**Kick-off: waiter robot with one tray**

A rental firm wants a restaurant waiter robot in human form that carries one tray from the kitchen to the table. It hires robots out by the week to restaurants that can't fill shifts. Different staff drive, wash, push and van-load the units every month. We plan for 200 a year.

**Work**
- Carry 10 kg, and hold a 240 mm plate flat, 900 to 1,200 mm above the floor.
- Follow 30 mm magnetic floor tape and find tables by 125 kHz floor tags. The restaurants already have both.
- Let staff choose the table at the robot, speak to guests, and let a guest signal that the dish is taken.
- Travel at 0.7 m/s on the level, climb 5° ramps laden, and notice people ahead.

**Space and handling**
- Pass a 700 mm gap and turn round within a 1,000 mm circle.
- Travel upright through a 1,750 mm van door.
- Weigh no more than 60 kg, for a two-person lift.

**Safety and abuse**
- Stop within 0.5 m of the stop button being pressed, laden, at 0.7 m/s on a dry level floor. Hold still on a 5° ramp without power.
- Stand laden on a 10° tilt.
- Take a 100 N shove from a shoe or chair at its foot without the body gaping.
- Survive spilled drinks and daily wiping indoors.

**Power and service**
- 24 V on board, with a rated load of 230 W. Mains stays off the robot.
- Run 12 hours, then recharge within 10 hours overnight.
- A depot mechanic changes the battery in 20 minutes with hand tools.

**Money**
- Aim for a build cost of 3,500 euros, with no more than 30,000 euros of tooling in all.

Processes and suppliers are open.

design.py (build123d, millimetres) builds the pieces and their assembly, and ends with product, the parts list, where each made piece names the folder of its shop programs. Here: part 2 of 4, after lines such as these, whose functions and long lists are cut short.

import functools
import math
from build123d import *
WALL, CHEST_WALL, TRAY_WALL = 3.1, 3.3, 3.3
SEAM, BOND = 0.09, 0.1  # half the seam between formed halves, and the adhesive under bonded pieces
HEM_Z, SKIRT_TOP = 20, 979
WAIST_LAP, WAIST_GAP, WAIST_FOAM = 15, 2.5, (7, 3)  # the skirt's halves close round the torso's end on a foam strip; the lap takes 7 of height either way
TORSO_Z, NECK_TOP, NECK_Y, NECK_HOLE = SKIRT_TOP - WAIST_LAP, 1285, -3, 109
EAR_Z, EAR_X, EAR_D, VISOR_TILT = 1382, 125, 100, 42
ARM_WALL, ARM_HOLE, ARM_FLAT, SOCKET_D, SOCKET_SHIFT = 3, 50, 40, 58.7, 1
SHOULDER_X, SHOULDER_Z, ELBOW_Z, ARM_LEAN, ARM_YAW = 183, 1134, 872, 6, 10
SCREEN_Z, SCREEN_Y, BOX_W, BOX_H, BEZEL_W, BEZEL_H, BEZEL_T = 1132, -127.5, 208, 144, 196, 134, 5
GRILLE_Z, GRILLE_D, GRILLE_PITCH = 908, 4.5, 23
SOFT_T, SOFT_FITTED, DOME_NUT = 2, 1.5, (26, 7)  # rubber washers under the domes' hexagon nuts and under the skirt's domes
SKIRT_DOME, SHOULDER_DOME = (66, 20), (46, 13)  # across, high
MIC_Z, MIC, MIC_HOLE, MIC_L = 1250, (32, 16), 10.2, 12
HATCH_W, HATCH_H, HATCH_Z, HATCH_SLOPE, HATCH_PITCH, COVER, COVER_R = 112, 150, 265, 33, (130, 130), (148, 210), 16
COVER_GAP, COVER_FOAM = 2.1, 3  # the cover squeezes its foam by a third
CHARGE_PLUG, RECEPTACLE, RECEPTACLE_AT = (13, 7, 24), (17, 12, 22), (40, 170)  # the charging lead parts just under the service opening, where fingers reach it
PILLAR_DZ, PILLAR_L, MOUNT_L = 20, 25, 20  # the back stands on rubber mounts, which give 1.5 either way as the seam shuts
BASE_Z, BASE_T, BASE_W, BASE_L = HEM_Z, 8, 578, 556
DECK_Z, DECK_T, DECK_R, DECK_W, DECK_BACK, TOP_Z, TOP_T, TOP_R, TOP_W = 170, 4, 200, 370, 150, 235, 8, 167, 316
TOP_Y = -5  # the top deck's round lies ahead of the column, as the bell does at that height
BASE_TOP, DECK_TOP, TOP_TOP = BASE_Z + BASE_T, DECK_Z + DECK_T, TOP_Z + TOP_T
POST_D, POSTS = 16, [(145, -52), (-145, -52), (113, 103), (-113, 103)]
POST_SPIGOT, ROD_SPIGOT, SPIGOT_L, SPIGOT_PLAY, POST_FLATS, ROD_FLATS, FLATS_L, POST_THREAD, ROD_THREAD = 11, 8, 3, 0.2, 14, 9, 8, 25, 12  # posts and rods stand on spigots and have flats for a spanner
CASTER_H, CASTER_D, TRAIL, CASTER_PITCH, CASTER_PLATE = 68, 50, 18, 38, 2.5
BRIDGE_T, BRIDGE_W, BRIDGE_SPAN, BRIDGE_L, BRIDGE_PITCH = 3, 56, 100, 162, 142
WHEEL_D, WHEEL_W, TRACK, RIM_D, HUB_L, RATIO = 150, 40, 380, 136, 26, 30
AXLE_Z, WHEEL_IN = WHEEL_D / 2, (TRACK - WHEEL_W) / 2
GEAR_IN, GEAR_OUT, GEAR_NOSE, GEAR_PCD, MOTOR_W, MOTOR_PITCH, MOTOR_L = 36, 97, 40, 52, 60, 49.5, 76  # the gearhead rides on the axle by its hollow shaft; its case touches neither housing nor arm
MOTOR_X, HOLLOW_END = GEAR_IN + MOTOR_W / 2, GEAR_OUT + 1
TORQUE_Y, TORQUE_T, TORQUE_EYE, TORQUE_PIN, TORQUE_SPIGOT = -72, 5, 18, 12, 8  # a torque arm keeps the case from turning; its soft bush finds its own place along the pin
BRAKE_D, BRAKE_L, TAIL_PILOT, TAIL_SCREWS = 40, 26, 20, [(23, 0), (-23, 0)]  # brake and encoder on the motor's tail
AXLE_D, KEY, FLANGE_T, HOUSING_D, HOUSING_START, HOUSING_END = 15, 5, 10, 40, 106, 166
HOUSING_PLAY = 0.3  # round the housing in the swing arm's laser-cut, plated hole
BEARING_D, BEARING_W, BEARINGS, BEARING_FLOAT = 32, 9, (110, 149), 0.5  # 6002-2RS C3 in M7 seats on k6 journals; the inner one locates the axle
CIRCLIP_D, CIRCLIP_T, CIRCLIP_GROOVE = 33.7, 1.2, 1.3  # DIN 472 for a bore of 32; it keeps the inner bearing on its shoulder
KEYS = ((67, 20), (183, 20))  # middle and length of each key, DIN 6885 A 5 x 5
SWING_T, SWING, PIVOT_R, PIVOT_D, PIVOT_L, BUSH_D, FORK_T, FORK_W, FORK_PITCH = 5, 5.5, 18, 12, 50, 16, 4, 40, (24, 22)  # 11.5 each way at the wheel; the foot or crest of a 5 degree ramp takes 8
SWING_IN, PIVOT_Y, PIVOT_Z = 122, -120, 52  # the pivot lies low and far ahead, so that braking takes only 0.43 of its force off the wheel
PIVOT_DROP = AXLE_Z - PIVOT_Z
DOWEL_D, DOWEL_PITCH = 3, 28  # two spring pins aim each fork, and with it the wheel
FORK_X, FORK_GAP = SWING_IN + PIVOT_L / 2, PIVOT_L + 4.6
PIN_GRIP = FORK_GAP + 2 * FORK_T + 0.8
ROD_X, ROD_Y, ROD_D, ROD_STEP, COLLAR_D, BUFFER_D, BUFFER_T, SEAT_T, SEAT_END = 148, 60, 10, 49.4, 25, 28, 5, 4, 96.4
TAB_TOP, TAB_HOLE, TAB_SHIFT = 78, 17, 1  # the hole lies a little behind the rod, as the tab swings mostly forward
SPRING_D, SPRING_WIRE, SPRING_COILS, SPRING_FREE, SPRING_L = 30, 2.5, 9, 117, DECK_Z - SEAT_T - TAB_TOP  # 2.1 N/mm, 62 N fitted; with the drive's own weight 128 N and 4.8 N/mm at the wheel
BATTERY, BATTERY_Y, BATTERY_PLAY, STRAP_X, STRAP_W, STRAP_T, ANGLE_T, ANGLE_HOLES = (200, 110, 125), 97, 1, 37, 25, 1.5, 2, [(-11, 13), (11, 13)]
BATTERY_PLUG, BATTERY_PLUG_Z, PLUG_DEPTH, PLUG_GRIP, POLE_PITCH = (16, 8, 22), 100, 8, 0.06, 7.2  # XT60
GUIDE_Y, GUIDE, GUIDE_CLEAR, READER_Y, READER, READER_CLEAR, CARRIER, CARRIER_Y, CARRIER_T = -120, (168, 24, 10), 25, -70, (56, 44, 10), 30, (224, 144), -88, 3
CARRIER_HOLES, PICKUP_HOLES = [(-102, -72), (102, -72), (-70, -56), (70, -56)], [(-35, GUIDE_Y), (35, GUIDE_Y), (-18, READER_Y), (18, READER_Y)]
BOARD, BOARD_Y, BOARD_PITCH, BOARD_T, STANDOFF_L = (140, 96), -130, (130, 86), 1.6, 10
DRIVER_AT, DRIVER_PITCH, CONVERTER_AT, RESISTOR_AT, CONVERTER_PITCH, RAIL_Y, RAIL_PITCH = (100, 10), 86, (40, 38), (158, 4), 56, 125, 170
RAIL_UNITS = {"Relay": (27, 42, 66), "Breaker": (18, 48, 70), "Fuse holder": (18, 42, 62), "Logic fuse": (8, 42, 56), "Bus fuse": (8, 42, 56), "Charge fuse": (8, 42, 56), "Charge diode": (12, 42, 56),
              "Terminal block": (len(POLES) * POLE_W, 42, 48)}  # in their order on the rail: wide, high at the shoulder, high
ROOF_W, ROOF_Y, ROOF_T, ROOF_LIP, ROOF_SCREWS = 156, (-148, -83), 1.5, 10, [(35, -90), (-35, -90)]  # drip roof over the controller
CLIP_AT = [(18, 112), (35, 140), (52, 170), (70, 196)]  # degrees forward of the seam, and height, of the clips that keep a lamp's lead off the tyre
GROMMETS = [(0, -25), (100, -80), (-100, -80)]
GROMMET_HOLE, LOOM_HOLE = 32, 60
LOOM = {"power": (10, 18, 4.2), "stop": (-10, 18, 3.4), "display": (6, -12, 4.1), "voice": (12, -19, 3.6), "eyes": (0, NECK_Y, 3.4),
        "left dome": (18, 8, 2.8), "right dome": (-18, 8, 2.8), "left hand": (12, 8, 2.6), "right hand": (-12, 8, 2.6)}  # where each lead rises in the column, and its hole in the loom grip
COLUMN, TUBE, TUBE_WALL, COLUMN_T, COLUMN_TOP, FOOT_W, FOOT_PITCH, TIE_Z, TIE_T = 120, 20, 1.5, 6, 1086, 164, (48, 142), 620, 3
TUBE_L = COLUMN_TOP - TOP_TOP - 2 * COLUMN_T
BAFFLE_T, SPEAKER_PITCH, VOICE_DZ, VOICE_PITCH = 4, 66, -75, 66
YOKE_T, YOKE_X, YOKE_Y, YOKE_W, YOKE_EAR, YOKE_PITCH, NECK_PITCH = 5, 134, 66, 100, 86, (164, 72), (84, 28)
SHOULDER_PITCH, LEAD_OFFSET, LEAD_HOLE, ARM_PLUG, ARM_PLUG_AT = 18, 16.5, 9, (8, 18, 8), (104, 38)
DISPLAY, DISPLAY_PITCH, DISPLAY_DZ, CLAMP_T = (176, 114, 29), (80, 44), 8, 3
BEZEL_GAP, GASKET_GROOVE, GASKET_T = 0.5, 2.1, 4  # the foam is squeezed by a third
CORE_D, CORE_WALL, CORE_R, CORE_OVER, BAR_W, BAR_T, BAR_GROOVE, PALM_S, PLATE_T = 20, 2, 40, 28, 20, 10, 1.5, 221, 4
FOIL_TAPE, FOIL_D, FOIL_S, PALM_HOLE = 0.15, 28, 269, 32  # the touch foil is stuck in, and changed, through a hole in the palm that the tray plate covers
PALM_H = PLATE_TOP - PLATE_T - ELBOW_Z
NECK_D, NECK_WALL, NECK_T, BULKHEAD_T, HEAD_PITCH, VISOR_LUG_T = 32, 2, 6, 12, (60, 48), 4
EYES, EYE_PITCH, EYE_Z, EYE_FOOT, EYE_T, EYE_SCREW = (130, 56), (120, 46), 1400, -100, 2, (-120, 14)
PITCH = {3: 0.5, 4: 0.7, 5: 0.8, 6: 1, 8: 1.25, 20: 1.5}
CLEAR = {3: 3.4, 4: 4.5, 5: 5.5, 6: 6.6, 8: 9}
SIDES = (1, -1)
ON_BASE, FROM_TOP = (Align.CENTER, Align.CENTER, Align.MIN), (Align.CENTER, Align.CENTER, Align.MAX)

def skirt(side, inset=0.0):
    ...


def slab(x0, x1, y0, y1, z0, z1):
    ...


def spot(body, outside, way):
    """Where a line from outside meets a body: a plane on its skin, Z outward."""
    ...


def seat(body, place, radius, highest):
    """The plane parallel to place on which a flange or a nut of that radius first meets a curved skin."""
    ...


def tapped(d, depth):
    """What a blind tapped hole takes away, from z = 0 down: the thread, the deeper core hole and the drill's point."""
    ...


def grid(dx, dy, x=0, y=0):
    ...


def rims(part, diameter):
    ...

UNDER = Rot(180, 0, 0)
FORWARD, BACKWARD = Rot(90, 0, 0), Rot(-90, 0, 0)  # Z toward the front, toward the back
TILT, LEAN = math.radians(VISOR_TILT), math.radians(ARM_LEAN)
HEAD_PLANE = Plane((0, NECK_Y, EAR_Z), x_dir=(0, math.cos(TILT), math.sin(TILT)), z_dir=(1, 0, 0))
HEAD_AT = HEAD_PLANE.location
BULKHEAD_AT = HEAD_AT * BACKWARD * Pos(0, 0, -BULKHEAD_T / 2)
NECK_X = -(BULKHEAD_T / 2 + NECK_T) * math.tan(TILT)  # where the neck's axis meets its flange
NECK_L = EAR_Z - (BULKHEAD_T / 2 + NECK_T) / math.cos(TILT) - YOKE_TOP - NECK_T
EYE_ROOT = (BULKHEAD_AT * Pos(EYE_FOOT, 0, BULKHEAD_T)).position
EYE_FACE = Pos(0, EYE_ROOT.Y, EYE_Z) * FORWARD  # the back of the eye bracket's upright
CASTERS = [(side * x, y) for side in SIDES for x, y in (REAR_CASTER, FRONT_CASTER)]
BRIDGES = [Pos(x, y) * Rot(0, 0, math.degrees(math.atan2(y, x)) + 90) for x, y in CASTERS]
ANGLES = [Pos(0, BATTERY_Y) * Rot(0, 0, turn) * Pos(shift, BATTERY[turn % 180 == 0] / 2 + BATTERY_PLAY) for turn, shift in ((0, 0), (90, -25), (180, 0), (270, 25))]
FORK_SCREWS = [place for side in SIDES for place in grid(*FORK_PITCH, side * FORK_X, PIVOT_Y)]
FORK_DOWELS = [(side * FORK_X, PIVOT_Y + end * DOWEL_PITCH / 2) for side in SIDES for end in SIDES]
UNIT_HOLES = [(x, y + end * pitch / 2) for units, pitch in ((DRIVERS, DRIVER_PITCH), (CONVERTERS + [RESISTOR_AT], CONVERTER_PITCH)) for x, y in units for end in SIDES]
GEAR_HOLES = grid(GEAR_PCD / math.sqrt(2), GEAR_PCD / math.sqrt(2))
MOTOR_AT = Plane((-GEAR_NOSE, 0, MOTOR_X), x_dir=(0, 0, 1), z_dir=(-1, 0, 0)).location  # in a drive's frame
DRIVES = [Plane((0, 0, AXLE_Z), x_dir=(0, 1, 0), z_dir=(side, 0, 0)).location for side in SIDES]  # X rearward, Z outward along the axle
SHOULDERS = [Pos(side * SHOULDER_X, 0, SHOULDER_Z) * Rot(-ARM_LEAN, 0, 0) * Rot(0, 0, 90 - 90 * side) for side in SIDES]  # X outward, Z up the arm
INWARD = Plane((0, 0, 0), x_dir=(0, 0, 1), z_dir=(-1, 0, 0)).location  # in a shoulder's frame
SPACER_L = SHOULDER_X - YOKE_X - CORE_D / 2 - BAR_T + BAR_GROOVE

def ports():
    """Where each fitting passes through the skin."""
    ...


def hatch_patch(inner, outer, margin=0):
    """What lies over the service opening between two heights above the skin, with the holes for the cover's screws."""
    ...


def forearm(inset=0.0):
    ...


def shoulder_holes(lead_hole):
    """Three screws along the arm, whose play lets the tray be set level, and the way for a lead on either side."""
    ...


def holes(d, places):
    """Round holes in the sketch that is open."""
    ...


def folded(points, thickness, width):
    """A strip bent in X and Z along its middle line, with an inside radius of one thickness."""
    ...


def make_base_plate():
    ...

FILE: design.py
def make_middle_deck():
    with BuildPart() as part:
        with BuildSketch() as plan:
            Circle(DECK_R)
            with Locations((0, DECK_BACK)):
                Rectangle(DECK_W, 2 * DECK_R, align=(Align.CENTER, Align.MAX), mode=Mode.INTERSECT)
            fillet(plan.vertices().filter_by(lambda v: abs(v.Y) > 1), 10)
            holes(POST_SPIGOT + SPIGOT_PLAY, POSTS)
            holes(CLEAR[6], [(side * ROD_X, ROD_Y) for side in SIDES])
            holes(GROMMET_HOLE, GROMMETS)
            holes(4.2, grid(*BOARD_PITCH, 0, BOARD_Y))
            holes(4, UNIT_HOLES + [(side * RAIL_PITCH / 2, RAIL_Y) for side in SIDES])
        extrude(amount=DECK_T)
    return part.part


def make_top_deck():
    with BuildPart() as part:
        with BuildSketch() as plan:
            with Locations((0, TOP_Y)):
                Circle(TOP_R)
            with Locations((0, FOOT_W / 2 + 52)):
                RectangleRounded(170, 100, 12, mode=Mode.SUBTRACT)
            with Locations((0, -FOOT_W / 2)):  # open above the controller
                Rectangle(2 * TOP_R, TOP_R, align=(Align.CENTER, Align.MAX), mode=Mode.SUBTRACT)
            fillet(plan.vertices().group_by(Axis.Y)[-1] + plan.vertices().group_by(Axis.Y)[0], 6)
            Rectangle(TOP_W, 2 * TOP_R, mode=Mode.INTERSECT)  # clear of the seam ribs
            with Locations((0, -FOOT_W / 2)):  # a tongue for the drip roof
                RectangleRounded(2 * ROOF_SCREWS[0][0] + 20, 32, 6)
            holes(4, ROOF_SCREWS)
            holes(LOOM_HOLE, [(0, 0)])
            holes(CLEAR[8], grid(*FOOT_PITCH))
            holes(POST_SPIGOT + SPIGOT_PLAY, POSTS)
        extrude(amount=TOP_T)
    return part.part


def make_drip_roof():  # what falls through the knees runs off its ends, beside the controller
    front, back = ROOF_Y
    with BuildPart() as part:
        add(Rot(0, 0, 90) * folded([(front, ROOF_LIP), (front, ROOF_T / 2), (back, ROOF_T / 2)], ROOF_T, ROOF_W))
        with Locations(*ROOF_SCREWS):
            Hole(CLEAR[4] / 2)
    return part.part


def make_upright(d, spigot, rise, flats, thread_d, thread_l):
    """A bar between base plate and middle deck, tapped at both ends; its spigot enters the base plate, and stands by rise above its top."""
    length = DECK_Z - BASE_TOP
    with BuildPart() as part:
        Cylinder(d / 2, length, align=ON_BASE)
        with Locations((0, 0, -SPIGOT_L)):
            Cylinder(spigot / 2, SPIGOT_L + length + rise, align=ON_BASE)
        chamfer([part.edges().sort_by(Axis.Z)[k] for k in (0, -1)], 0.5)
        with Locations(Pos(0, 0, -SPIGOT_L) * UNDER, Pos(0, 0, length + rise)):
            add(tapped(thread_d, thread_l), mode=Mode.SUBTRACT)
        with Locations(*[(side * (flats + d) / 2, 0, length - FLATS_L) for side in SIDES]):
            Box(d, d, FLATS_L, align=ON_BASE, mode=Mode.SUBTRACT)
    return part.part


def make_lower_post():  # its upper spigot passes the deck and centres the upper post
    return make_upright(POST_D, POST_SPIGOT, DECK_T + SPIGOT_L, POST_FLATS, 8, POST_THREAD)


def make_upper_post():
    with BuildPart() as part:
        Cylinder(POST_D / 2, TOP_Z - DECK_TOP, align=ON_BASE)
        Cylinder(POST_SPIGOT / 2, TOP_Z - DECK_TOP + SPIGOT_L, align=ON_BASE)
        chamfer([part.edges().sort_by(Axis.Z)[k] for k in (0, -1)], 0.5)
        Hole(4.25)
        Cylinder((POST_SPIGOT + SPIGOT_PLAY) / 2, SPIGOT_L + 1, align=ON_BASE, mode=Mode.SUBTRACT)
    return part.part


def make_caster_bridge():
    leg, top, foot = (BRIDGE_SPAN + BRIDGE_T) / 2, CASTER_H - BASE_TOP + BRIDGE_T / 2, BRIDGE_T / 2
    with BuildPart() as part:
        add(folded([(-BRIDGE_L / 2, foot), (-leg, foot), (-leg, top), (leg, top), (leg, foot), (BRIDGE_L / 2, foot)], BRIDGE_T, BRIDGE_W))
        with Locations(*grid(CASTER_PITCH, CASTER_PITCH)):
            Hole(CLEAR[5] / 2)
        with Locations((BRIDGE_PITCH / 2, 0), (-BRIDGE_PITCH / 2, 0)):
            Hole(CLEAR[6] / 2)
    return part.part


def make_battery_angle():
    with BuildPart() as part:
        add(Rot(0, 0, 90) * folded([(ANGLE_T / 2, 25), (ANGLE_T / 2, ANGLE_T / 2), (20, ANGLE_T / 2)], ANGLE_T, 40))
        with Locations(*ANGLE_HOLES):
            Hole(CLEAR[5] / 2)
    return part.part


def make_sensor_carrier():  # plastic: it holds the guide sensor and the tag reader in the middle of their window, and shuts that against dirt
    with BuildPart() as part:
        with BuildSketch():
            with Locations((0, CARRIER_Y)):
                RectangleRounded(*CARRIER, 5)
            holes(CLEAR[4], CARRIER_HOLES + PICKUP_HOLES)
            holes(12, [(0, GUIDE_Y), (0, READER_Y)])
        extrude(amount=CARRIER_T)
    return part.part


# ---------------------------------------------------------------- wheel drives and suspension
def make_pivot_fork():
    cheek, pin = (FORK_GAP + FORK_T) / 2, PIVOT_Z - BASE_TOP
    with BuildPart() as part:
        add(folded([(-cheek, pin + 14), (-cheek, FORK_T / 2), (cheek, FORK_T / 2), (cheek, pin + 14)], FORK_T, FORK_W))
        fillet(part.edges().filter_by(Axis.X).group_by(Axis.Z)[-1], 12)
        with Locations(*grid(*FORK_PITCH)):
            Hole(CLEAR[6] / 2)
        with GridLocations(0, DOWEL_PITCH, 1, 2):
            Hole(DOWEL_D / 2)
        with Locations(Plane.YZ * Pos(0, pin)):
            Cylinder(PIVOT_D / 2, 100, mode=Mode.SUBTRACT)
    return part.part


def make_left_swing_arm():
    tab, eye = TAB_TOP - AXLE_Z - SWING_T / 2, Vector(PIVOT_Y, -PIVOT_DROP)
    over, ahead, under = (eye + Vector(PIVOT_R, 0).rotate(Axis.Z, turn) for turn in (110, 180, 275))
    with BuildPart() as part:
        with BuildSketch() as plan:
            with BuildLine():
                Polyline(over, (-32, 32), (ROD_Y + 19, 32), (ROD_Y + 19, 14), (32, 14), (32, 0))
                RadiusArc((32, 0), (0, -32), 32)  # round like the gearhead, to clear the base plate at full droop
                Polyline((0, -32), (-32, -32), under)
                ThreePointArc(under, ahead, over)
            make_face()
            fillet(plan.vertices().filter_by(lambda v: (round(v.X), round(v.Y)) in ((32, 14), (ROD_Y + 19, 32))), 4)
            holes(HOUSING_D + HOUSING_PLAY, [(0, 0)])
            holes(20.3, [eye])
            holes(TORQUE_SPIGOT + SPIGOT_PLAY, [(TORQUE_Y, 0)])
            holes(CLEAR[6], GEAR_HOLES)
        extrude(amount=SWING_T)
        with Locations(Plane((ROD_Y, 0, 0), x_dir=(0, 1, 0), z_dir=(0, 0, 1))):
            add(folded([(14, SWING_T / 2), (tab, SWING_T / 2), (tab, ROD_X - SWING_IN + 17)], SWING_T, 38))
        with Locations(Plane((ROD_Y + TAB_SHIFT, tab, ROD_X - SWING_IN), z_dir=(0, 1, 0))):
            Cylinder(TAB_HOLE / 2, 2 * SWING_T, mode=Mode.SUBTRACT)
    return part.part


def make_right_swing_arm():
    with BuildPart() as part:
        add(make_left_swing_arm())
        mirror(about=Plane.XZ, mode=Mode.REPLACE)
    return part.part


def make_pivot_tube():
    with BuildPart() as part:
        Cylinder(10, SWING_T, align=ON_BASE)
        with Locations((0, 0, SWING_T)):
            Cylinder(12, PIVOT_L - SWING_T, align=ON_BASE)
        Hole(BUSH_D / 2)
        chamfer(rims(part, BUSH_D), 0.5)
    return part.part


def make_torque_pin():  # welded to the inner face of the swing arm
    with BuildPart() as part:
        Cylinder(TORQUE_PIN / 2, SWING_IN - GEAR_OUT + 1, align=FROM_TOP)
        Cylinder(TORQUE_SPIGOT / 2, SWING_T, align=ON_BASE)
        chamfer([part.edges().sort_by(Axis.Z)[k] for k in (0, -1)], 0.8)
    return part.part


def make_torque_arm():  # screwed to the gearhead's face; the peak torque puts 195 N on its eye
    with BuildPart() as part:
        with BuildSketch():
            Circle(GEAR_PCD / 2 + 9)
            Rectangle(2 * GEAR_PCD, MOTOR_W, mode=Mode.INTERSECT)
            with Locations((TORQUE_Y / 2, 0)):
                SlotCenterToCenter(-TORQUE_Y, 2 * TORQUE_EYE)
            holes(28, [(0, 0)])
            holes(TORQUE_EYE, [(TORQUE_Y, 0)])
            holes(CLEAR[6], GEAR_HOLES)
        extrude(amount=TORQUE_T)
    return part.part


def make_pivot_pin():
    with BuildPart() as part:
        Cylinder(8, 3, align=ON_BASE)
        Cylinder(PIVOT_D / 2 - 0.02, PIN_GRIP + 3.5, align=FROM_TOP)
        chamfer([part.edges().sort_by(Axis.Z)[k] for k in (0, -1)], 0.8)
        with BuildSketch(Plane.XY.offset(-PIN_GRIP)):  # DIN 6799 groove
            Circle(8)
            Circle(4.5, mode=Mode.SUBTRACT)
        extrude(amount=-1.15, mode=Mode.SUBTRACT)
    return part.part


def make_spring_rod():
    return make_upright(ROD_D, ROD_SPIGOT, 0, ROD_FLATS, 6, ROD_THREAD)


def make_rod_collar():  # carries the rubber buffer that ends the wheel's drop
    with BuildPart() as part:
        Cylinder(COLLAR_D / 2, ROD_STEP - BASE_TOP, align=ON_BASE)
        chamfer(rims(part, COLLAR_D), 0.5)
        Hole(ROD_D / 2 + 0.1)
    return part.part


def make_spring_seat():  # guides the spring, and its end is the bump stop
    with BuildPart() as part:
        Cylinder(SPRING_D / 2 + 1, SEAT_T, align=FROM_TOP)
        Cylinder(SPRING_D / 2 - SPRING_WIRE - 2, DECK_Z - SEAT_END, align=FROM_TOP)
        chamfer(part.edges().sort_by(Axis.Z)[0], 1)
        Hole(ROD_D / 2 + 0.15)
    return part.part


def make_spring():
    return make_ring(SPRING_D, SPRING_D - 2 * SPRING_WIRE, SPRING_L)


def make_bearing_housing():
    seat_d = BEARING_D - 0.01
    with BuildPart() as part:
        for d, start, end in ((HOUSING_D - 2, HOUSING_START, SWING_IN), (64, SWING_IN - FLANGE_T, SWING_IN), (HOUSING_D, SWING_IN, HOUSING_END)):
            with Locations((0, 0, start)):
                Cylinder(d / 2, end - start, align=ON_BASE)
        chamfer([part.edges().sort_by(Axis.Z)[k] for k in (0, -1)], 0.5)
        with Locations((0, 0, HOUSING_END)):
            Hole(13.5)
        for start, end in ((HOUSING_START, BEARINGS[0] + BEARING_W), (BEARINGS[1] - BEARING_FLOAT, HOUSING_END)):
            with Locations((0, 0, start)):
                Cylinder(seat_d / 2, end - start, align=ON_BASE, mode=Mode.SUBTRACT)
        chamfer([min(rims(part, seat_d), key=lambda e: way * e.arc_center.Z) for way in SIDES], 0.5)
        with Locations((0, 0, BEARINGS[0])):
            Cylinder(CIRCLIP_D / 2, CIRCLIP_GROOVE, align=FROM_TOP, mode=Mode.SUBTRACT)
        with Locations(*[(x, y, SWING_IN) for x, y in GEAR_HOLES]):
            Hole(3)
    return part.part


def make_axle():
    ends = (GEAR_IN + 1, WHEEL_IN + HUB_L - 1)
    with BuildPart() as part:
        for d, start, end in ((AXLE_D - 0.03, *ends), (AXLE_D + 0.01, BEARINGS[0], BEARINGS[1] + BEARING_W), (19, BEARINGS[0] + BEARING_W, BEARINGS[1])):
            with Locations((0, 0, start)):
                Cylinder(d / 2, end - start, align=ON_BASE)
        chamfer([part.edges().sort_by(Axis.Z)[k] for k in (0, -1)], 0.8)
        with Locations(Pos(0, 0, ends[0]) * UNDER, Pos(0, 0, ends[1])):
            add(tapped(6, 15), mode=Mode.SUBTRACT)
        with BuildSketch(Plane.YZ.offset(AXLE_D / 2 - 3)):
            for middle, length in KEYS:
                with Locations((0, middle)):
                    SlotOverall(length, KEY, rotation=90)
        extrude(amount=4, mode=Mode.SUBTRACT)
    return part.part


def make_seal_sleeve():  # the same sleeve stands between the inner bearing and the gearhead's hollow shaft
    with BuildPart() as part:
        Cylinder(10, WHEEL_IN - BEARINGS[1] - BEARING_W, align=ON_BASE)
        chamfer(rims(part, 20), 0.5)
        Hole(AXLE_D / 2)
    return part.part


# ---------------------------------------------------------------- column, yoke and neck
def make_column_tube():
    with BuildPart() as part:
        with BuildSketch():
            RectangleRounded(TUBE, TUBE, 3)
            RectangleRounded(TUBE - 2 * TUBE_WALL, TUBE - 2 * TUBE_WALL, 3 - TUBE_WALL, mode=Mode.SUBTRACT)
        extrude(amount=TUBE_L)
    return part.part


def make_column_foot():
    with BuildPart() as part:
        with BuildSketch():
            RectangleRounded(COLUMN + 16, FOOT_W, 10)
            holes(LOOM_HOLE, [(0, 0)])
            holes(CLEAR[8], grid(*FOOT_PITCH))
            holes(7, grid(COLUMN - TUBE, COLUMN - TUBE))  # vents for the tubes
        extrude(amount=COLUMN_T)
    return part.part


def make_column_tie():
    with BuildPart() as part:
        with BuildSketch():
            Rectangle(COLUMN, COLUMN)
            with Locations(*grid(COLUMN - TUBE, COLUMN - TUBE)):
                Rectangle(TUBE + 0.2, TUBE + 0.2, mode=Mode.SUBTRACT)
            holes(LOOM_HOLE, [(0, 0)])
        extrude(amount=TIE_T)
    return part.part


def make_column_head():
    with BuildPart() as part:
        with BuildSketch():
            RectangleRounded(COLUMN + 4, COLUMN + 4, 6)
            RectangleRounded(YOKE_PITCH[0] + 24, YOKE_PITCH[1] + 24, 6)  # wings that take the arms' moment near the shoulders
            RectangleRounded(100, 52, 8, mode=Mode.SUBTRACT)
            holes(6, grid(*YOKE_PITCH))
        extrude(amount=COLUMN_T)
    return part.part


def make_speaker_baffle():
    with BuildPart() as part:
        with BuildSketch():
            with Locations((0, -28)):
                RectangleRounded(COLUMN - 24, 150, 5)
            holes(72, [(0, 0)])
            holes(4, grid(SPEAKER_PITCH, SPEAKER_PITCH) + [(side * VOICE_PITCH / 2, VOICE_DZ) for side in SIDES])
        extrude(amount=BAFFLE_T)
    return part.part


def make_yoke():
    """The shoulder plate: its ends carry the arms, its front tab the screen and its rear tab the back."""
    mid, ear, tab = COLUMN_TOP + YOKE_T / 2, YOKE_X - YOKE_T / 2, YOKE_Y - YOKE_T / 2
    with BuildPart() as part:
        add(folded([(-ear, SHOULDER_Z + 29), (-ear, mid), (ear, mid), (ear, SHOULDER_Z + 29)], YOKE_T, YOKE_EAR))
        with BuildSketch(Plane.XY.offset(COLUMN_TOP)):
            Polygon(*[(side * x, side * y / 2) for side in SIDES for x, y in ((YOKE_X - 26, -YOKE_W), (YOKE_X - 16, -YOKE_EAR), (YOKE_X - 16, YOKE_EAR), (YOKE_X - 26, YOKE_W))], align=None)
        extrude(amount=YOKE_T)
        add(Rot(0, 0, -90) * folded([(45, mid), (tab, mid), (tab, SCREEN_Z + 42)], YOKE_T, DISPLAY_PITCH[0] + 20))
        add(Rot(0, 0, 90) * folded([(45, mid), (tab, mid), (tab, SHOULDER_Z + PILLAR_DZ + 10)], YOKE_T, 40))
        with BuildSketch(Plane.XY.offset(COLUMN_TOP)):
            for d, places in ((24, [(0, NECK_Y)]), (CLEAR[6], grid(*YOKE_PITCH)), (5, grid(*NECK_PITCH, 0, NECK_Y))):
                with Locations(*places):
                    Circle(d / 2)
        extrude(amount=YOKE_T, mode=Mode.SUBTRACT)
        for (along, across), d in shoulder_holes(LEAD_HOLE):
            with Locations(SHOULDERS[0] * INWARD * Pos(along, across)):
                Cylinder(d / 2, 400, align=ON_BASE, mode=Mode.SUBTRACT)
        with Locations(*[Pos(x, -tab, z) * FORWARD for x, z in grid(*DISPLAY_PITCH, 0, SCREEN_Z + DISPLAY_DZ)]):
            Cylinder(CLEAR[4] / 2, 2 * YOKE_T, mode=Mode.SUBTRACT)
        with Locations(*[Pos(0, tab, SHOULDER_Z + side * PILLAR_DZ) * FORWARD for side in SIDES]):
            Cylinder(2.5, 2 * YOKE_T, mode=Mode.SUBTRACT)
    return part.part


def make_neck_foot():
    with BuildPart() as part:
        with BuildSketch():
            RectangleRounded(NECK_PITCH[0] + 18, NECK_PITCH[1] + 20, 6)
            holes(24, [(0, 0)])
            holes(CLEAR[5], grid(*NECK_PITCH))
        extrude(amount=NECK_T)
    return part.part


def make_neck_tube():
    with BuildPart() as part:
        with BuildSketch():
            Circle(NECK_D / 2)
            Circle(NECK_D / 2 - NECK_WALL, mode=Mode.SUBTRACT)
        extrude(amount=NECK_L + NECK_D)
        split(bisect_by=Plane((0, 0, NECK_L), z_dir=HEAD_PLANE.y_dir), keep=Keep.BOTTOM)
    return part.part


def make_neck_flange():
    with BuildPart() as part:
        with BuildSketch():
            RectangleRounded(HEAD_PITCH[0] + 16, HEAD_PITCH[1] + 16, 6)
            holes(22, [(0, 0)])
            holes(5, grid(*HEAD_PITCH))
        extrude(amount=NECK_T)
    return part.part


def make_screen_clamp():  # its legs press the shell against the bezel's gasket
    leg, reach = DISPLAY[0] / 2 + 5, DISPLAY[2] - BEZEL_GAP - CHEST_WALL - BOND
    with BuildPart() as part:
        add(folded([(-leg, reach), (-leg, -CLAMP_T / 2), (leg, -CLAMP_T / 2), (leg, reach)], CLAMP_T, 70))
        with Locations(*grid(*DISPLAY_PITCH)):
            Hole(CLEAR[4] / 2)
    return part.part


def make_eye_bracket():
    """Built in the frame of its upright, whose back is z = 0."""
    drop, kink = EYE_Z - EYE_ROOT.Z, EYE_T / 2 * math.tan(math.pi / 4 - TILT / 2)
    with BuildPart() as part:
        add(Rot(0, 0, 90) * folded([(0, EYE_T / 2), (kink - drop, EYE_T / 2), (kink - drop - 29 * math.sin(TILT), EYE_T / 2 + 29 * math.cos(TILT))], EYE_T, 46))
        with BuildSketch():
            RectangleRounded(EYES[0] + 6, EYES[1] + 6, 5)
        extrude(amount=EYE_T)
        with Locations(*grid(*EYE_PITCH)):
            Hole(2.1)
        with Locations(*[EYE_FACE.inverse() * BULKHEAD_AT * Pos(EYE_SCREW[0], side * EYE_SCREW[1], BULKHEAD_T) for side in SIDES]):
            Cylinder(CLEAR[4] / 2, 3 * EYE_T, mode=Mode.SUBTRACT)
    return part.part


def make_board(size, pitch):
    with BuildPart() as part:
        with BuildSketch():
            Rectangle(*size)
            holes(3.2, grid(*pitch))
        extrude(amount=BOARD_T)
    return part.part


def make_controller_board():
    return make_board(BOARD, BOARD_PITCH)


def make_eye_board():
    return make_board(EYES, EYE_PITCH)


# ---------------------------------------------------------------- bought parts
SOCKET_HEAD = {4: (7, 4, 3), 5: (8.5, 5, 4), 6: (10, 6, 5), 8: (13, 8, 6)}  # across, high, key
BUTTON_HEAD = {3: (5.6, 2.4, 2), 4: (7.6, 2.2, 2.5), 5: (9.5, 2.75, 3), 6: (10.5, 3.3, 4), 8: (14, 4.4, 5)}


def make_ring(outside, bore, length):
    with BuildPart() as part:
        with BuildSketch():
            Circle(outside / 2)
            Circle(bore / 2, mode=Mode.SUBTRACT)
        extrude(amount=length)
    return part.part


def make_stack(*steps, bore=0):
    """Round steps (diameter, from, to) on one axis."""
    with BuildPart() as part:
        for d, start, end in steps:
            with Locations((0, 0, start)):
                Cylinder(d / 2, end - start, align=ON_BASE)
        if bore:
            with Locations((0, 0, start)):
                Hole(bore / 2)
    return part.part


@functools.cache
def make_screw(d, length, button=False):
    across, high, key = (BUTTON_HEAD if button else SOCKET_HEAD)[d]
    with BuildPart() as part:
        Cylinder(across / 2, high, align=ON_BASE)
        chamfer(part.edges().sort_by(Axis.Z)[-1], high * (0.55 if button else 0.1))
        Cylinder(d / 2, length, align=FROM_TOP)
        with BuildSketch(Plane.XY.offset(high)):
            RegularPolygon(key / 2, 6, major_radius=False)
        extrude(amount=-high / 2, mode=Mode.SUBTRACT)
    return part.part


def make_countersunk_screw(d, length):
    with BuildPart() as part:
        Cone(d / 2, 1.12 * d, 0.62 * d, align=FROM_TOP)
        Cylinder(d / 2, length, align=FROM_TOP)
        with BuildSketch():
            RegularPolygon(BUTTON_HEAD[d][2] / 2, 6, major_radius=False)
        extrude(amount=-0.4 * d, mode=Mode.SUBTRACT)
    return part.part


def make_nut(d, flats, high):
    with BuildPart() as part:
        with BuildSketch():
            RegularPolygon(flats / 2, 6, major_radius=False)
        extrude(amount=high)
        Hole(d / 2)
    return part.part


def make_lock_nut(d, flats, high, overall):
    with BuildPart() as part:
        add(make_nut(d, flats, high))
        add(make_stack((0.9 * flats, high, overall), bore=d))
    return part.part


def make_insert(d, length):
    return make_stack((d + 1, -length, 0), bore=d)


def make_pillar(d, flats, length, stud):
    """A hexagon pillar with a stud below and a tapped hole above."""
    with BuildPart() as part:
        with BuildSketch():
            RegularPolygon(flats / 2, 6, major_radius=False)
        extrude(amount=length)
        Cylinder(d / 2, stud, align=FROM_TOP)
        with Locations((0, 0, length)):
            Hole(d / 2, 12)
    return part.part


def make_back_mount():
    with BuildPart() as part:
        add(make_stack((15, 0, MOUNT_L), (5, -10, 0)))
        with Locations((0, 0, MOUNT_L)):
            Hole(2.5, 7)
    return part.part


def make_e_clip():
    with BuildPart() as part:
        with BuildSketch():
            Circle(9.25)
            Circle(4.5, mode=Mode.SUBTRACT)
            Rectangle(12, 7.6, align=(Align.MIN, Align.CENTER), mode=Mode.SUBTRACT)
        extrude(amount=1.1)
    return part.part


def make_circlip():
    with BuildPart() as part:
        with BuildSketch():
            Circle(CIRCLIP_D / 2)
            Circle(CIRCLIP_D / 2 - 3.2, mode=Mode.SUBTRACT)
            Rectangle(CIRCLIP_D, 8, align=(Align.MIN, Align.CENTER), mode=Mode.SUBTRACT)
        extrude(amount=CIRCLIP_T)
    return part.part


def make_key():
    with BuildPart() as part:
        with BuildSketch(Plane.YZ.offset(AXLE_D / 2 - 3)):
            SlotOverall(KEYS[0][1], KEY, rotation=90)
        extrude(amount=KEY)
    return part.part


def make_gearhead_case():
    with BuildPart() as part:
        with BuildSketch(Plane.XY.offset(GEAR_IN + 1)):
            Rectangle(GEAR_NOSE, 64, align=(Align.MAX, Align.CENTER))
            Circle(32)
        extrude(amount=GEAR_OUT - GEAR_IN - 1)
        add(make_stack((24.2, GEAR_IN, GEAR_OUT), (46.4, MOTOR_X - 20.2, MOTOR_X - 8)), mode=Mode.SUBTRACT)
        add(MOTOR_AT * make_stack((36, -2, 0), (16.2, -GEAR_NOSE, 0), (22.2, -13.1, -5.9)), mode=Mode.SUBTRACT)
        with Locations(*[(x, y, GEAR_OUT) for x, y in GEAR_HOLES]):
            Cylinder(3, 13, align=FROM_TOP, mode=Mode.SUBTRACT)
        with Locations(*[MOTOR_AT * Pos(x, y) for x, y in grid(MOTOR_PITCH, MOTOR_PITCH)]):
            Cylinder(2.5, 12, align=FROM_TOP, mode=Mode.SUBTRACT)
    return part.part


def make_gearhead_output():  # the hollow shaft with its crown wheel
    with BuildPart() as part:
        add(make_stack((24, GEAR_IN, HOLLOW_END), (46, MOTOR_X - 20, MOTOR_X - 8.2), bore=AXLE_D))
        with Locations((0, 0, GEAR_IN)):
            Box(AXLE_D / 2 + 2.3, KEY, HOLLOW_END - GEAR_IN, align=(Align.MIN, Align.CENTER, Align.MIN), mode=Mode.SUBTRACT)
    return part.part


def flatted_shaft(length, play=0.0):
    """The motor's 8 mm shaft with its flat, from z = 0 down."""
    return Solid.make_cylinder(4 + play, length, Plane((0, 0, -length))) - slab(3.5 + play, 6, -6, 6, -length - 1, -3)


def make_gearhead_pinion():
    with BuildPart() as part:
        add(make_stack((16, -27.7, -3), (22, -13, -6)))
        add(flatted_shaft(22, 0.01), mode=Mode.SUBTRACT)
    return part.part


def make_motor_stator():
    with BuildPart() as part:
        with BuildSketch():
            RectangleRounded(MOTOR_W, MOTOR_W, 4)
            holes(CLEAR[5], grid(MOTOR_PITCH, MOTOR_PITCH))
        extrude(amount=6)
        add(make_stack((35.96, -1.8, 0), (56, 6, MOTOR_L)))
        Hole(4.05)
        add(make_stack((29, 11.8, 64.2)), mode=Mode.SUBTRACT)
        add(make_stack((TAIL_PILOT, MOTOR_L - 2, MOTOR_L)), mode=Mode.SUBTRACT)
        with Locations(*[(x, y, MOTOR_L) for x, y in TAIL_SCREWS]):
            Cylinder(1.5, 8, align=FROM_TOP, mode=Mode.SUBTRACT)
    return part.part


def make_motor_rotor():
    with BuildPart() as part:
        add(make_stack((8, 0, MOTOR_L), (28, 12, 64), (6, MOTOR_L, MOTOR_L + BRAKE_L + 12)))
        add(flatted_shaft(20))
        add(Pos(0, 0, MOTOR_L) * UNDER * flatted_shaft(14))
    return part.part


def make_brake_case():  # coil, springs and armature
    with BuildPart() as part:
        with BuildSketch():
            Circle(BRAKE_D / 2)
            SlotOverall(54, 14)
            holes(CLEAR[3], TAIL_SCREWS)
        extrude(amount=BRAKE_L)
        add(make_stack((TAIL_PILOT - 0.04, -1.8, 0)))
        add(make_stack((9, -2, BRAKE_L), (33, 3.8, 9.2)), mode=Mode.SUBTRACT)
    return part.part


def make_brake_disc():  # it slides on the flat of the motor's tail shaft
    with BuildPart() as part:
        add(make_stack((32, 4, 9)))
        add(UNDER * flatted_shaft(14, 0.01), mode=Mode.SUBTRACT)
    return part.part


def make_encoder_case():
    with BuildPart() as part:
        with BuildSketch():
            SlotOverall(54, 14)
            holes(CLEAR[3], TAIL_SCREWS)
        extrude(amount=2)
        Cylinder(18, 18, align=ON_BASE)
        add(make_stack((10, 0, 14), (30, 4.8, 11.2)), mode=Mode.SUBTRACT)
    return part.part


def make_wheel_hub():
    with BuildPart() as part:
        Cylinder(RIM_D / 2, WHEEL_W, align=ON_BASE)
        with Locations((0, 0, HUB_L)):
            Cylinder(RIM_D / 2 - 6, WHEEL_W, align=ON_BASE, mode=Mode.SUBTRACT)
        Hole(AXLE_D / 2)
        chamfer(rims(part, AXLE_D), 0.5)
        with PolarLocations(41, 6):
            Hole(12.5)
        Box(AXLE_D / 2 + 2.3, KEY, WHEEL_W, align=(Align.MIN, Align.CENTER, Align.MIN), mode=Mode.SUBTRACT)
    return part.part


def make_tyre():
    with BuildPart() as part:
        with BuildSketch(Plane.XZ) as section:
            with BuildLine():
                Polyline((WHEEL_D / 2 - 1, 0), (RIM_D / 2, 0), (RIM_D / 2, WHEEL_W), (WHEEL_D / 2 - 1, WHEEL_W))
                Polyline((WHEEL_D / 2 - 1, 0), (WHEEL_D / 2, WHEEL_W / 2), (WHEEL_D / 2 - 1, WHEEL_W))
            make_face()
            fillet(section.vertices().group_by(Axis.X)[1], 3)
        revolve()
    return part.part


def make_caster_plate():
    with BuildPart() as part:
        with BuildSketch():
            RectangleRounded(50, 50, 4)
            holes(CLEAR[5], grid(CASTER_PITCH, CASTER_PITCH))
        extrude(amount=-CASTER_PLATE)
        add(make_stack((30, -5, -CASTER_PLATE), (8, -11, -5), (14, -13, -11)))
    return part.part


def make_caster_fork():
    axle = CASTER_D / 2 - CASTER_H
    with BuildPart() as part:
        add(make_stack((36, -10.9, -5.1), bore=8.1))
        for y in (13, -11):
            with BuildSketch(Plane.YZ.offset(-y)):
                Polygon((-12, -9), (TRAIL - 7, axle - 5), (TRAIL + 7, axle - 5), (TRAIL + 7, axle + 8), (12, -9), align=None)
            extrude(amount=2)
        with Locations(Plane.YZ * Pos(TRAIL, axle)):
            Cylinder(3, 28)
    return part.part


def make_caster_wheel():
    with BuildPart() as part:
        Cylinder(CASTER_D / 2, 21)
        fillet(rims(part, CASTER_D), 4)
        Hole(3.05)
    return part.part


def make_battery():
    with BuildPart() as part:
        Box(*BATTERY, align=ON_BASE)
        fillet(part.edges().filter_by(Axis.Z), 6)
        with Locations(Pos(0, BATTERY[1] / 2 - PLUG_DEPTH, BATTERY_PLUG_Z) * BACKWARD):
            Box(*[size - PLUG_GRIP for size in BATTERY_PLUG], align=ON_BASE, mode=Mode.SUBTRACT)
    return part.part


def make_loom_grip():
    with BuildPart() as part:
        add(make_stack((LOOM_HOLE + 3, -2, 0), (LOOM_HOLE, 0, TIE_T), (LOOM_HOLE + 6, TIE_T, TIE_T + 5)))
        for x, y, d in LOOM.values():
            with Locations((x, y, TIE_T + 5)):
                Hole(d / 2)
    return part.part


def make_grommet(hole, sheet, bore):
    return make_stack((hole + 3, -2, 0), (hole, 0, sheet), (hole + 3, sheet, sheet + 2), bore=bore)


def make_torque_bush():  # its small lip is pushed through the eye
    return make_stack((TORQUE_EYE + 1.5, -2, 0), (TORQUE_EYE, 0, TORQUE_T), (TORQUE_EYE + 4, TORQUE_T, TORQUE_T + 2), bore=TORQUE_PIN - 0.2)


def make_battery_plug():
    with BuildPart() as part:
        Box(*BATTERY_PLUG, align=ON_BASE)
        with Locations((POLE_PITCH / 2, 0), (-POLE_PITCH / 2, 0)):
            Hole(2.1)
    return part.part

def make_charge_plug(grip=0.0):  # two bevelled edges key it; its latch isn't drawn
    with BuildPart() as part:
        Box(*[size - grip for size in CHARGE_PLUG], align=ON_BASE)
        chamfer(part.edges().filter_by(Axis.Z).group_by(Axis.Y)[0], 2)
    return part.part


def make_charge_receptacle():
    with BuildPart() as part:
        Box(*RECEPTACLE, align=FROM_TOP)
        with Locations((0, 0, -PLUG_DEPTH)):
            add(make_charge_plug(PLUG_GRIP), mode=Mode.SUBTRACT)
    return part.part


def make_waist_seal(side):
    high, thick = WAIST_FOAM
    with BuildPart() as part:
        add(skirt(side, WALL + BOND) & slab(-200, 200, *sorted((side * SEAM, side * 200)), SKIRT_TOP - high, SKIRT_TOP))
        add(skirt(side, WALL + BOND + thick), mode=Mode.SUBTRACT)
    return part.part


def make_touch_foil():  # it lies in the back of the hand, where a guest reaches it under the tray
    with BuildPart() as part:
        with Locations(Pos(0, PALM_H - 12, FOIL_S) * FORWARD):
            Cylinder(FOIL_D / 2, 40, align=ON_BASE)
        add(forearm(ARM_WALL + FOIL_TAPE), mode=Mode.INTERSECT)
        add(forearm(ARM_WALL + FOIL_TAPE + 1), mode=Mode.SUBTRACT)
    return part.part


def make_battery_strap():
    with BuildPart() as part:
        with BuildSketch(Plane.YZ):
            with Locations((0, (BATTERY[2] - BASE_T) / 2)):
                Rectangle(BATTERY[1] + 2 * STRAP_T, BATTERY[2] + BASE_T + 2 * STRAP_T)
                Rectangle(BATTERY[1], BATTERY[2] + BASE_T, mode=Mode.SUBTRACT)
        extrude(amount=STRAP_W / 2, both=True)
    return part.part


def make_pickup(size, screws):
    with BuildPart() as part:
        Box(*size, align=FROM_TOP)
        fillet(part.edges().filter_by(Axis.Z), 3)
        with Locations(*screws):
            Hole(2, 8)
    return part.part


def make_module(width, length, high, pitch, fins=0):
    """A cased unit with a screw flange at each end."""
    with BuildPart() as part:
        with BuildSketch():
            RectangleRounded(width, pitch + 10, 2)
            holes(CLEAR[4], [(0, pitch / 2), (0, -pitch / 2)])
        extrude(amount=2)
        Box(width, length, high, align=ON_BASE)
        if fins:
            with Locations((0, 0, high)), GridLocations(width / (fins + 1), 0, fins, 1):
                Box(3, length, 5, align=FROM_TOP, mode=Mode.SUBTRACT)
    return part.part


def make_rail():  # EN 60715, 35 x 7.5
    with BuildPart() as part:
        with BuildSketch(Plane.YZ):
            Polygon((0, 0), (13.5, 0), (13.5, 6.5), (17.5, 6.5), (17.5, 7.5), (12.5, 7.5), (12.5, 1), (0, 1), align=None)
            mirror(about=Plane.YZ)
        extrude(amount=RAIL_PITCH / 2 + 8, both=True)
        with Locations((RAIL_PITCH / 2, 0), (-RAIL_PITCH / 2, 0)):
            Hole(CLEAR[4] / 2)
    return part.part


def make_rail_unit(width, shoulder, high):
    """A device that clips on the rail; its terminals are in the shoulders."""
    with BuildPart() as part:
        with BuildSketch(Plane.YZ):
            Polygon((0, 7.5), (17.5, 7.5), (17.5, 6.5), (16.9, 6.5), (17.7, 4), (19, 4), (19, 20), (20.5, 20), (20.5, 4), (38, 4), (38, shoulder), (22, shoulder), (22, high), (0, high), align=None)
            mirror(about=Plane.YZ)
        extrude(amount=width / 2, both=True)
    return part.part


def make_speaker():
    with BuildPart() as part:
        with BuildSketch():
            RectangleRounded(78, 78, 6)
            holes(CLEAR[4], grid(SPEAKER_PITCH, SPEAKER_PITCH))
        extrude(amount=2)
        Cone(18, 35, 16, align=FROM_TOP)
        add(make_stack((44, -30, -16)))
        with Locations((0, 0, 2)):
            Cone(10, 33, 12, align=FROM_TOP, mode=Mode.SUBTRACT)
    return part.part


def make_bezel_ring(thick, wider=0):
    """The gasket behind the display's bezel, or its groove."""
    with BuildPart() as part:
        with BuildSketch():
            RectangleRounded(BEZEL_W - 4 + 2 * wider, BEZEL_H - 4 + 2 * wider, 4)
            RectangleRounded(DISPLAY[0] + 4 - 2 * wider, DISPLAY[1] + 4 - 2 * wider, 4, mode=Mode.SUBTRACT)
        extrude(amount=thick)
    return part.part


def make_display():
    with BuildPart() as part:
        with BuildSketch():
            RectangleRounded(BEZEL_W, BEZEL_H, 5)
        extrude(amount=BEZEL_T)
        chamfer(part.edges().group_by(Axis.Z)[-1], 1.5)
        with BuildSketch():
            RectangleRounded(*DISPLAY[:2], 5)
        extrude(amount=-DISPLAY[2])
        add(Pos(0, 0, BEZEL_T - 2) * slab(-77, 77, -45, 45, 0, 3), mode=Mode.SUBTRACT)
        add(make_bezel_ring(GASKET_GROOVE, 0.5), mode=Mode.SUBTRACT)
        with Locations(*[(x, y, -DISPLAY[2]) for x, y in grid(*DISPLAY_PITCH, 0, DISPLAY_DZ)]):
            Cylinder(2, 8, align=ON_BASE, mode=Mode.SUBTRACT)
    return part.part


def make_plate(width, length, thick):
    with BuildPart() as part:
        Box(width, length, thick, align=ON_BASE)
    return part.part


def make_panel_part(flange, proud, thread, length, cap=None):
    """A round part that passes through a panel and is held by a nut; cap: the diameter and height of a mushroom head."""
    with BuildPart() as part:
        add(make_stack((flange, 0, proud), (thread, -length, 0), *([(thread - 4, proud, proud + 6), (cap[0], proud + 6, proud + 6 + cap[1])] if cap else [])))
        fillet(part.edges().sort_by(Axis.Z)[-1], 6 if cap else 1)
        if not cap:
            add(make_stack((thread - 6, proud - 0.6, proud)), mode=Mode.SUBTRACT)
    return part.part


def make_microphone():
    with BuildPart() as part:
        with BuildSketch():
            SlotOverall(*MIC)
        extrude(amount=4)
        fillet(part.edges().group_by(Axis.Z)[-1], 2)
        Cylinder(5, MIC_L, align=FROM_TOP)
    return part.part


def make_socket_cap():  # its tether isn't drawn
    with BuildPart() as part:
        Cylinder(13, 6, align=ON_BASE)
        fillet(part.edges().sort_by(Axis.Z)[-1], 1.5)
        Cylinder(10.8, 4, align=ON_BASE, mode=Mode.SUBTRACT)
    return part.part


def make_cover_gasket():
    with BuildPart() as part:
        add(hatch_patch(BOND, BOND + COVER_FOAM, 0.5))
        with BuildSketch():
            RectangleRounded(HATCH_W + 2, COVER[1] - 24, 10)
        extrude(amount=50, both=True, mode=Mode.SUBTRACT)
    return part.part


def make_grille_cloth():
    with BuildPart() as part:
        with Locations(Pos(0, 0, GRILLE_Z) * FORWARD):
            Cylinder(2 * GRILLE_PITCH + 6, 150, align=ON_BASE)
        add(skirt(-1, WALL + BOND), mode=Mode.INTERSECT)
        add(skirt(-1, WALL + BOND + 0.8), mode=Mode.SUBTRACT)
    return part.part


def make_lead_clip():
    with BuildPart() as part:
        Box(12, 12, 1.5, align=ON_BASE)
        Box(5, 9, 8, align=ON_BASE)
        with Locations((0, 0, 1.5)):
            Box(5, 6, 5, align=ON_BASE, mode=Mode.SUBTRACT)
    return part.part


def make_dish():
    with BuildPart() as part:
        with BuildSketch(Plane.XZ):
            Polygon((0, 0), (82, 0), (110, 15), (110, 18), (108, 18), (81, 3), (0, 3), align=None)
        revolve()
    return part.part


# ---------------------------------------------------------------- assembly
def at(places, z, piece, turn=Rot()):
    """Copies at places in X and Y."""
    return [Pos(x, y, z) * turn * piece for x, y in places]


def on(frames, piece, *places):
    """Copies at the same places in each of several frames."""
    return [frame * place * piece for frame in frames for place in places or [Pos()]]


def all_of(name, count, first=1):
    return [f"{name}-{k}" for k in range(first, first + count)]


def of_side(k, *kinds):
    """The copies on the left (0) or right (1); a kind is a name, or a name and how many each side has."""
    return [copy for kind in kinds for name, count in [kind if isinstance(kind, tuple) else (kind, 1)] for copy in all_of(name, count, k * count + 1)]


def put(copies, way=(0, 0, 1), travel=60, **more):
    return {"put": [copies] if isinstance(copies, str) else copies, "from": [round(v, 5) for v in Vector(way).normalized()], "travel": travel, **more}


def lead(d, colour, *corners, end_on="frame"):
    """A cable through its corners, each rounded to more than three diameters."""
    points = [Vector(p) for p in corners]
    ways = [(b - a).normalized() for a, b in zip(points, points[1:])]
    through = [["frame", points[0], ways[0]]]
    for k, corner in enumerate(points[1:-1]):
        room = [(points[k + 2 * end] - corner).length * (0.9 if k + 2 * end in (0, len(points) - 1) else 0.48) for end in (0, 1)]
        reach = min(max(4 * d * math.tan(math.radians(ways[k].get_angle(ways[k + 1])) / 2), 2 * d), *room)
        through += [["frame", corner - ways[k] * reach, ways[k]], ["frame", corner + ways[k + 1] * reach, ways[k + 1]]]
    through.append([end_on, points[-1], ways[-1]])
    return {"d": d, "finish": f"{colour} rubber", "through": [[body, [round(v, 2) for v in p], [round(v, 3) for v in way]] for body, p, way in through]}


def twin(d, colour, *corners, legs=0, back="black"):
    """Both cores of a two-wire lead, side by side: the coloured one and its return. legs: they end so far above one another."""
    apart = [Vector(1, 1, 1) * 0.37 * d] * (len(corners) - 1) + [Vector(0, 0, legs / 2) if legs else Vector(1, 1, 1) * 0.37 * d]
    return [lead(d, core, *[Vector(p) + step * side for p, step in zip(corners, apart)]) for core, side in ((colour, 1), (back, -1))]


def thread(d, start, end, male=False, pitch=None):
    return {"male": male, "d": d, "pitch": pitch or PITCH[d], "from": list(Vector(start)), "to": list(Vector(end))}


if __name__ == "__main__":
    UP, DOWN, FRONT, BACK = Vector(0, 0, 1), Vector(0, 0, -1), Vector(0, -1, 0), Vector(0, 1, 0)
    HANDS = ("left", "right")
    RODS = [(side * ROD_X, ROD_Y) for side in SIDES]
    FORKS = [(side * FORK_X, PIVOT_Y) for side in SIDES]
    PIVOTS = [d * Pos(PIVOT_Y, -side * PIVOT_DROP) * Rot(0, 0, -side * 90) for d, side in zip(DRIVES, SIDES)]  # X down
    MOTORS = [d * MOTOR_AT for d in DRIVES]
    SONARS = [seat(skirt(-1), p, 13, True) for p in ports()["sonar"]]
    LAMPS = [seat(skirt(-1), p, SKIRT_DOME[0] / 2, True) for p in ports()["lamp"]]
    CHARGE = seat(skirt(1), ports()["charge"][0], 11, True)
    HOLDER = seat(skirt(1, WALL), spot(skirt(1, WALL), (RECEPTACLE_AT[0], 400, RECEPTACLE_AT[1]), FRONT), RECEPTACLE[0] / 2 + 1, False).offset(-BOND)
    COUPLING = Plane(HOLDER.origin, x_dir=HOLDER.z_dir.cross(UP), z_dir=UP - HOLDER.z_dir * HOLDER.z_dir.Z).location * Pos(0, -RECEPTACLE[1] / 2, RECEPTACLE[2] / 2)  # the receptacle's mouth, Z up along the shell
    DOMES = [p.offset(SOFT_FITTED).location for p in LAMPS] + [s * INWARD * UNDER * Pos(0, 0, ARM_FLAT) for s in SHOULDERS]
    BARS = [s * INWARD * Pos(0, 0, CORE_D / 2 + BAR_T - BAR_GROOVE) for s in SHOULDERS]
    SHOULDER_SCREWS = [Pos(k * SHOULDER_PITCH, 0, SPACER_L + YOKE_T) for k in (-1, 0, 1)]
    EARS = [HEAD_AT * turn * Pos(0, 0, EAR_X) for turn in (Rot(), UNDER)]
    BOARD_Z = DECK_Z + STANDOFF_L
    SCREEN_SCREWS = [Pos(x, y) for x, y in grid(*DISPLAY_PITCH, 0, DISPLAY_DZ)]
    PILLARS = [Pos(0, side * PILLAR_DZ) for side in SIDES]
    RAIL_ROOMS = [size[0] + 0.5 for size in RAIL_UNITS.values()]
    RAIL_X = {name: sum(RAIL_ROOMS[:k]) + (RAIL_ROOMS[k] - sum(RAIL_ROOMS)) / 2 for k, name in enumerate(RAIL_UNITS)}
    RAIL_STOP_X = sum(RAIL_ROOMS) / 2 + 3.2
    on_rail = {name: Pos(RAIL_X[name], RAIL_Y, DECK_TOP) * make_rail_unit(*size) for name, size in RAIL_UNITS.items()}
    RAIL_SCREWS = [(side * RAIL_PITCH / 2, RAIL_Y) for side in SIDES]
    HEAD_SCREWS = [Pos(x, y, BULKHEAD_T) for x, y in grid(*HEAD_PITCH, NECK_X)]
    AXLE_ENDS = [Pos(0, 0, GEAR_IN) * UNDER, Pos(0, 0, WHEEL_IN + HUB_L)]
    WAIST = [p.location for p in ports()["waist"] + ports()["flank"]]
    DOME_BACKS = [seat(skirt(-1, WALL), p, 13, False).location * UNDER for p in LAMPS] + [d * Pos(0, 0, -ARM_WALL) * UNDER for d in DOMES[2:]]
    THROAT = Plane(ports()["throat"][0].origin, x_dir=(1, 0, 0), z_dir=FRONT)
    CLIPS = [[seat(skirt(-1, WALL), Plane(p.origin, x_dir=side * p.z_dir.cross(UP), z_dir=p.z_dir), 8.5, False).location * Rot(0, 0, -side * 25) * UNDER
              for turn, z in CLIP_AT for way in [Vector(side * math.cos(math.radians(turn)), -math.sin(math.radians(turn)))] for p in [spot(skirt(-1, WALL), way * 400 + UP * z, -way)]] for side in SIDES]
    bearing_inner, bearing_outer, led = make_ring(20.4, AXLE_D, BEARING_W), make_ring(BEARING_D, 20.6, BEARING_W), make_stack((3, -4, 0), (5.8, 0, 1), (5, 1, 8.6))

    assembly = Compound(children=[
        Pos(0, 0, BASE_Z) * make_base_plate(),  # Base plate-1
        *on(BRIDGES, make_caster_bridge(), Pos(0, 0, BASE_TOP)),  # Caster bridge
        *on(BRIDGES, make_screw(6, 10, True), *[Pos(end * BRIDGE_PITCH / 2, 0, BASE_TOP + BRIDGE_T) for end in SIDES]),  # Bridge screw
        *on(BRIDGES, make_caster_plate(), Pos(0, 0, CASTER_H)),  # Caster plate
        *at(CASTERS, CASTER_H, make_caster_fork()),  # Caster fork
        *at(CASTERS, CASTER_D / 2, make_caster_wheel(), Pos(0, TRAIL) * Rot(0, 90, 0)),  # Caster wheel
        *on(BRIDGES, make_screw(5, 14, True), *[Pos(x, y, CASTER_H + BRIDGE_T) for x, y in grid(CASTER_PITCH, CASTER_PITCH)]),  # Caster screw
        *on(BRIDGES, make_lock_nut(5, 8, 4.7, 6.2), *[Pos(x, y, CASTER_H - CASTER_PLATE) * UNDER for x, y in grid(CASTER_PITCH, CASTER_PITCH)]),  # Caster nut
        Pos(0, 0, BASE_TOP) * make_sensor_carrier(),  # Sensor carrier-1
        Pos(0, GUIDE_Y, BASE_TOP) * make_pickup(GUIDE, [(x, 0) for x, _ in PICKUP_HOLES[:2]]),  # Guide sensor-1
        Pos(0, READER_Y, BASE_TOP) * make_pickup(READER, [(x, 0) for x, _ in PICKUP_HOLES[2:]]),  # Tag reader-1
        *at(CARRIER_HOLES + PICKUP_HOLES, BASE_TOP + CARRIER_T, make_screw(4, 10, True)),  # Carrier screw
        *on(ANGLES, make_battery_angle(), Pos(0, 0, BASE_TOP)),  # Battery angle
        *on(ANGLES, make_screw(5, 10, True), *[Pos(x, y, BASE_TOP + ANGLE_T) for x, y in ANGLE_HOLES]),  # Angle screw
        Pos(0, BATTERY_Y, BASE_TOP) * make_battery(),  # Battery-1
        Pos(0, BATTERY_Y + BATTERY[1] / 2 - PLUG_DEPTH, BASE_TOP + BATTERY_PLUG_Z) * BACKWARD * make_battery_plug(),  # Battery plug-1
        *at([(side * STRAP_X, BATTERY_Y) for side in SIDES], BASE_TOP, make_battery_strap()),  # Battery strap
        *at(FORKS, BASE_TOP, make_pivot_fork()),  # Pivot fork
        *at(FORK_SCREWS, BASE_TOP + FORK_T, make_screw(6, 12, True)),  # Fork screw
        *at(FORK_DOWELS, BASE_Z, make_ring(DOWEL_D + 0.04, 1.8, BASE_T + FORK_T)),  # Fork dowel
        *on(PIVOTS, make_pivot_pin(), Pos(0, 0, FORK_X + FORK_GAP / 2 + FORK_T)),  # Pivot pin
        *on(PIVOTS, make_e_clip(), Pos(0, 0, FORK_X + FORK_GAP / 2 + FORK_T - PIN_GRIP - 1.125)),  # Pivot clip
        DRIVES[0] * Pos(0, 0, SWING_IN) * make_left_swing_arm(),  # Left swing arm-1
        DRIVES[1] * Pos(0, 0, SWING_IN) * make_right_swing_arm(),  # Right swing arm-1
        *on(PIVOTS, make_pivot_tube(), Pos(0, 0, SWING_IN)),  # Pivot tube
        *on(PIVOTS, make_stack((22, 0, 2), (BUSH_D + 0.04, -13, 0), bore=PIVOT_D + 0.02), Pos(0, 0, SWING_IN) * UNDER, Pos(0, 0, SWING_IN + PIVOT_L)),  # Pivot bush
        *on(DRIVES, make_torque_pin(), Pos(TORQUE_Y, 0, SWING_IN)),  # Torque pin
        *on(DRIVES, make_bearing_housing()),  # Bearing housing
        *on(DRIVES, make_screw(6, 16), *[Pos(x, y, SWING_IN + SWING_T) for x, y in GEAR_HOLES]),  # Housing screw
        *on(DRIVES, make_circlip(), Pos(0, 0, BEARINGS[0] - CIRCLIP_T)),  # Bearing circlip
        *on(DRIVES, bearing_outer, *[Pos(0, 0, w) for w in BEARINGS]),  # Bearing outer ring
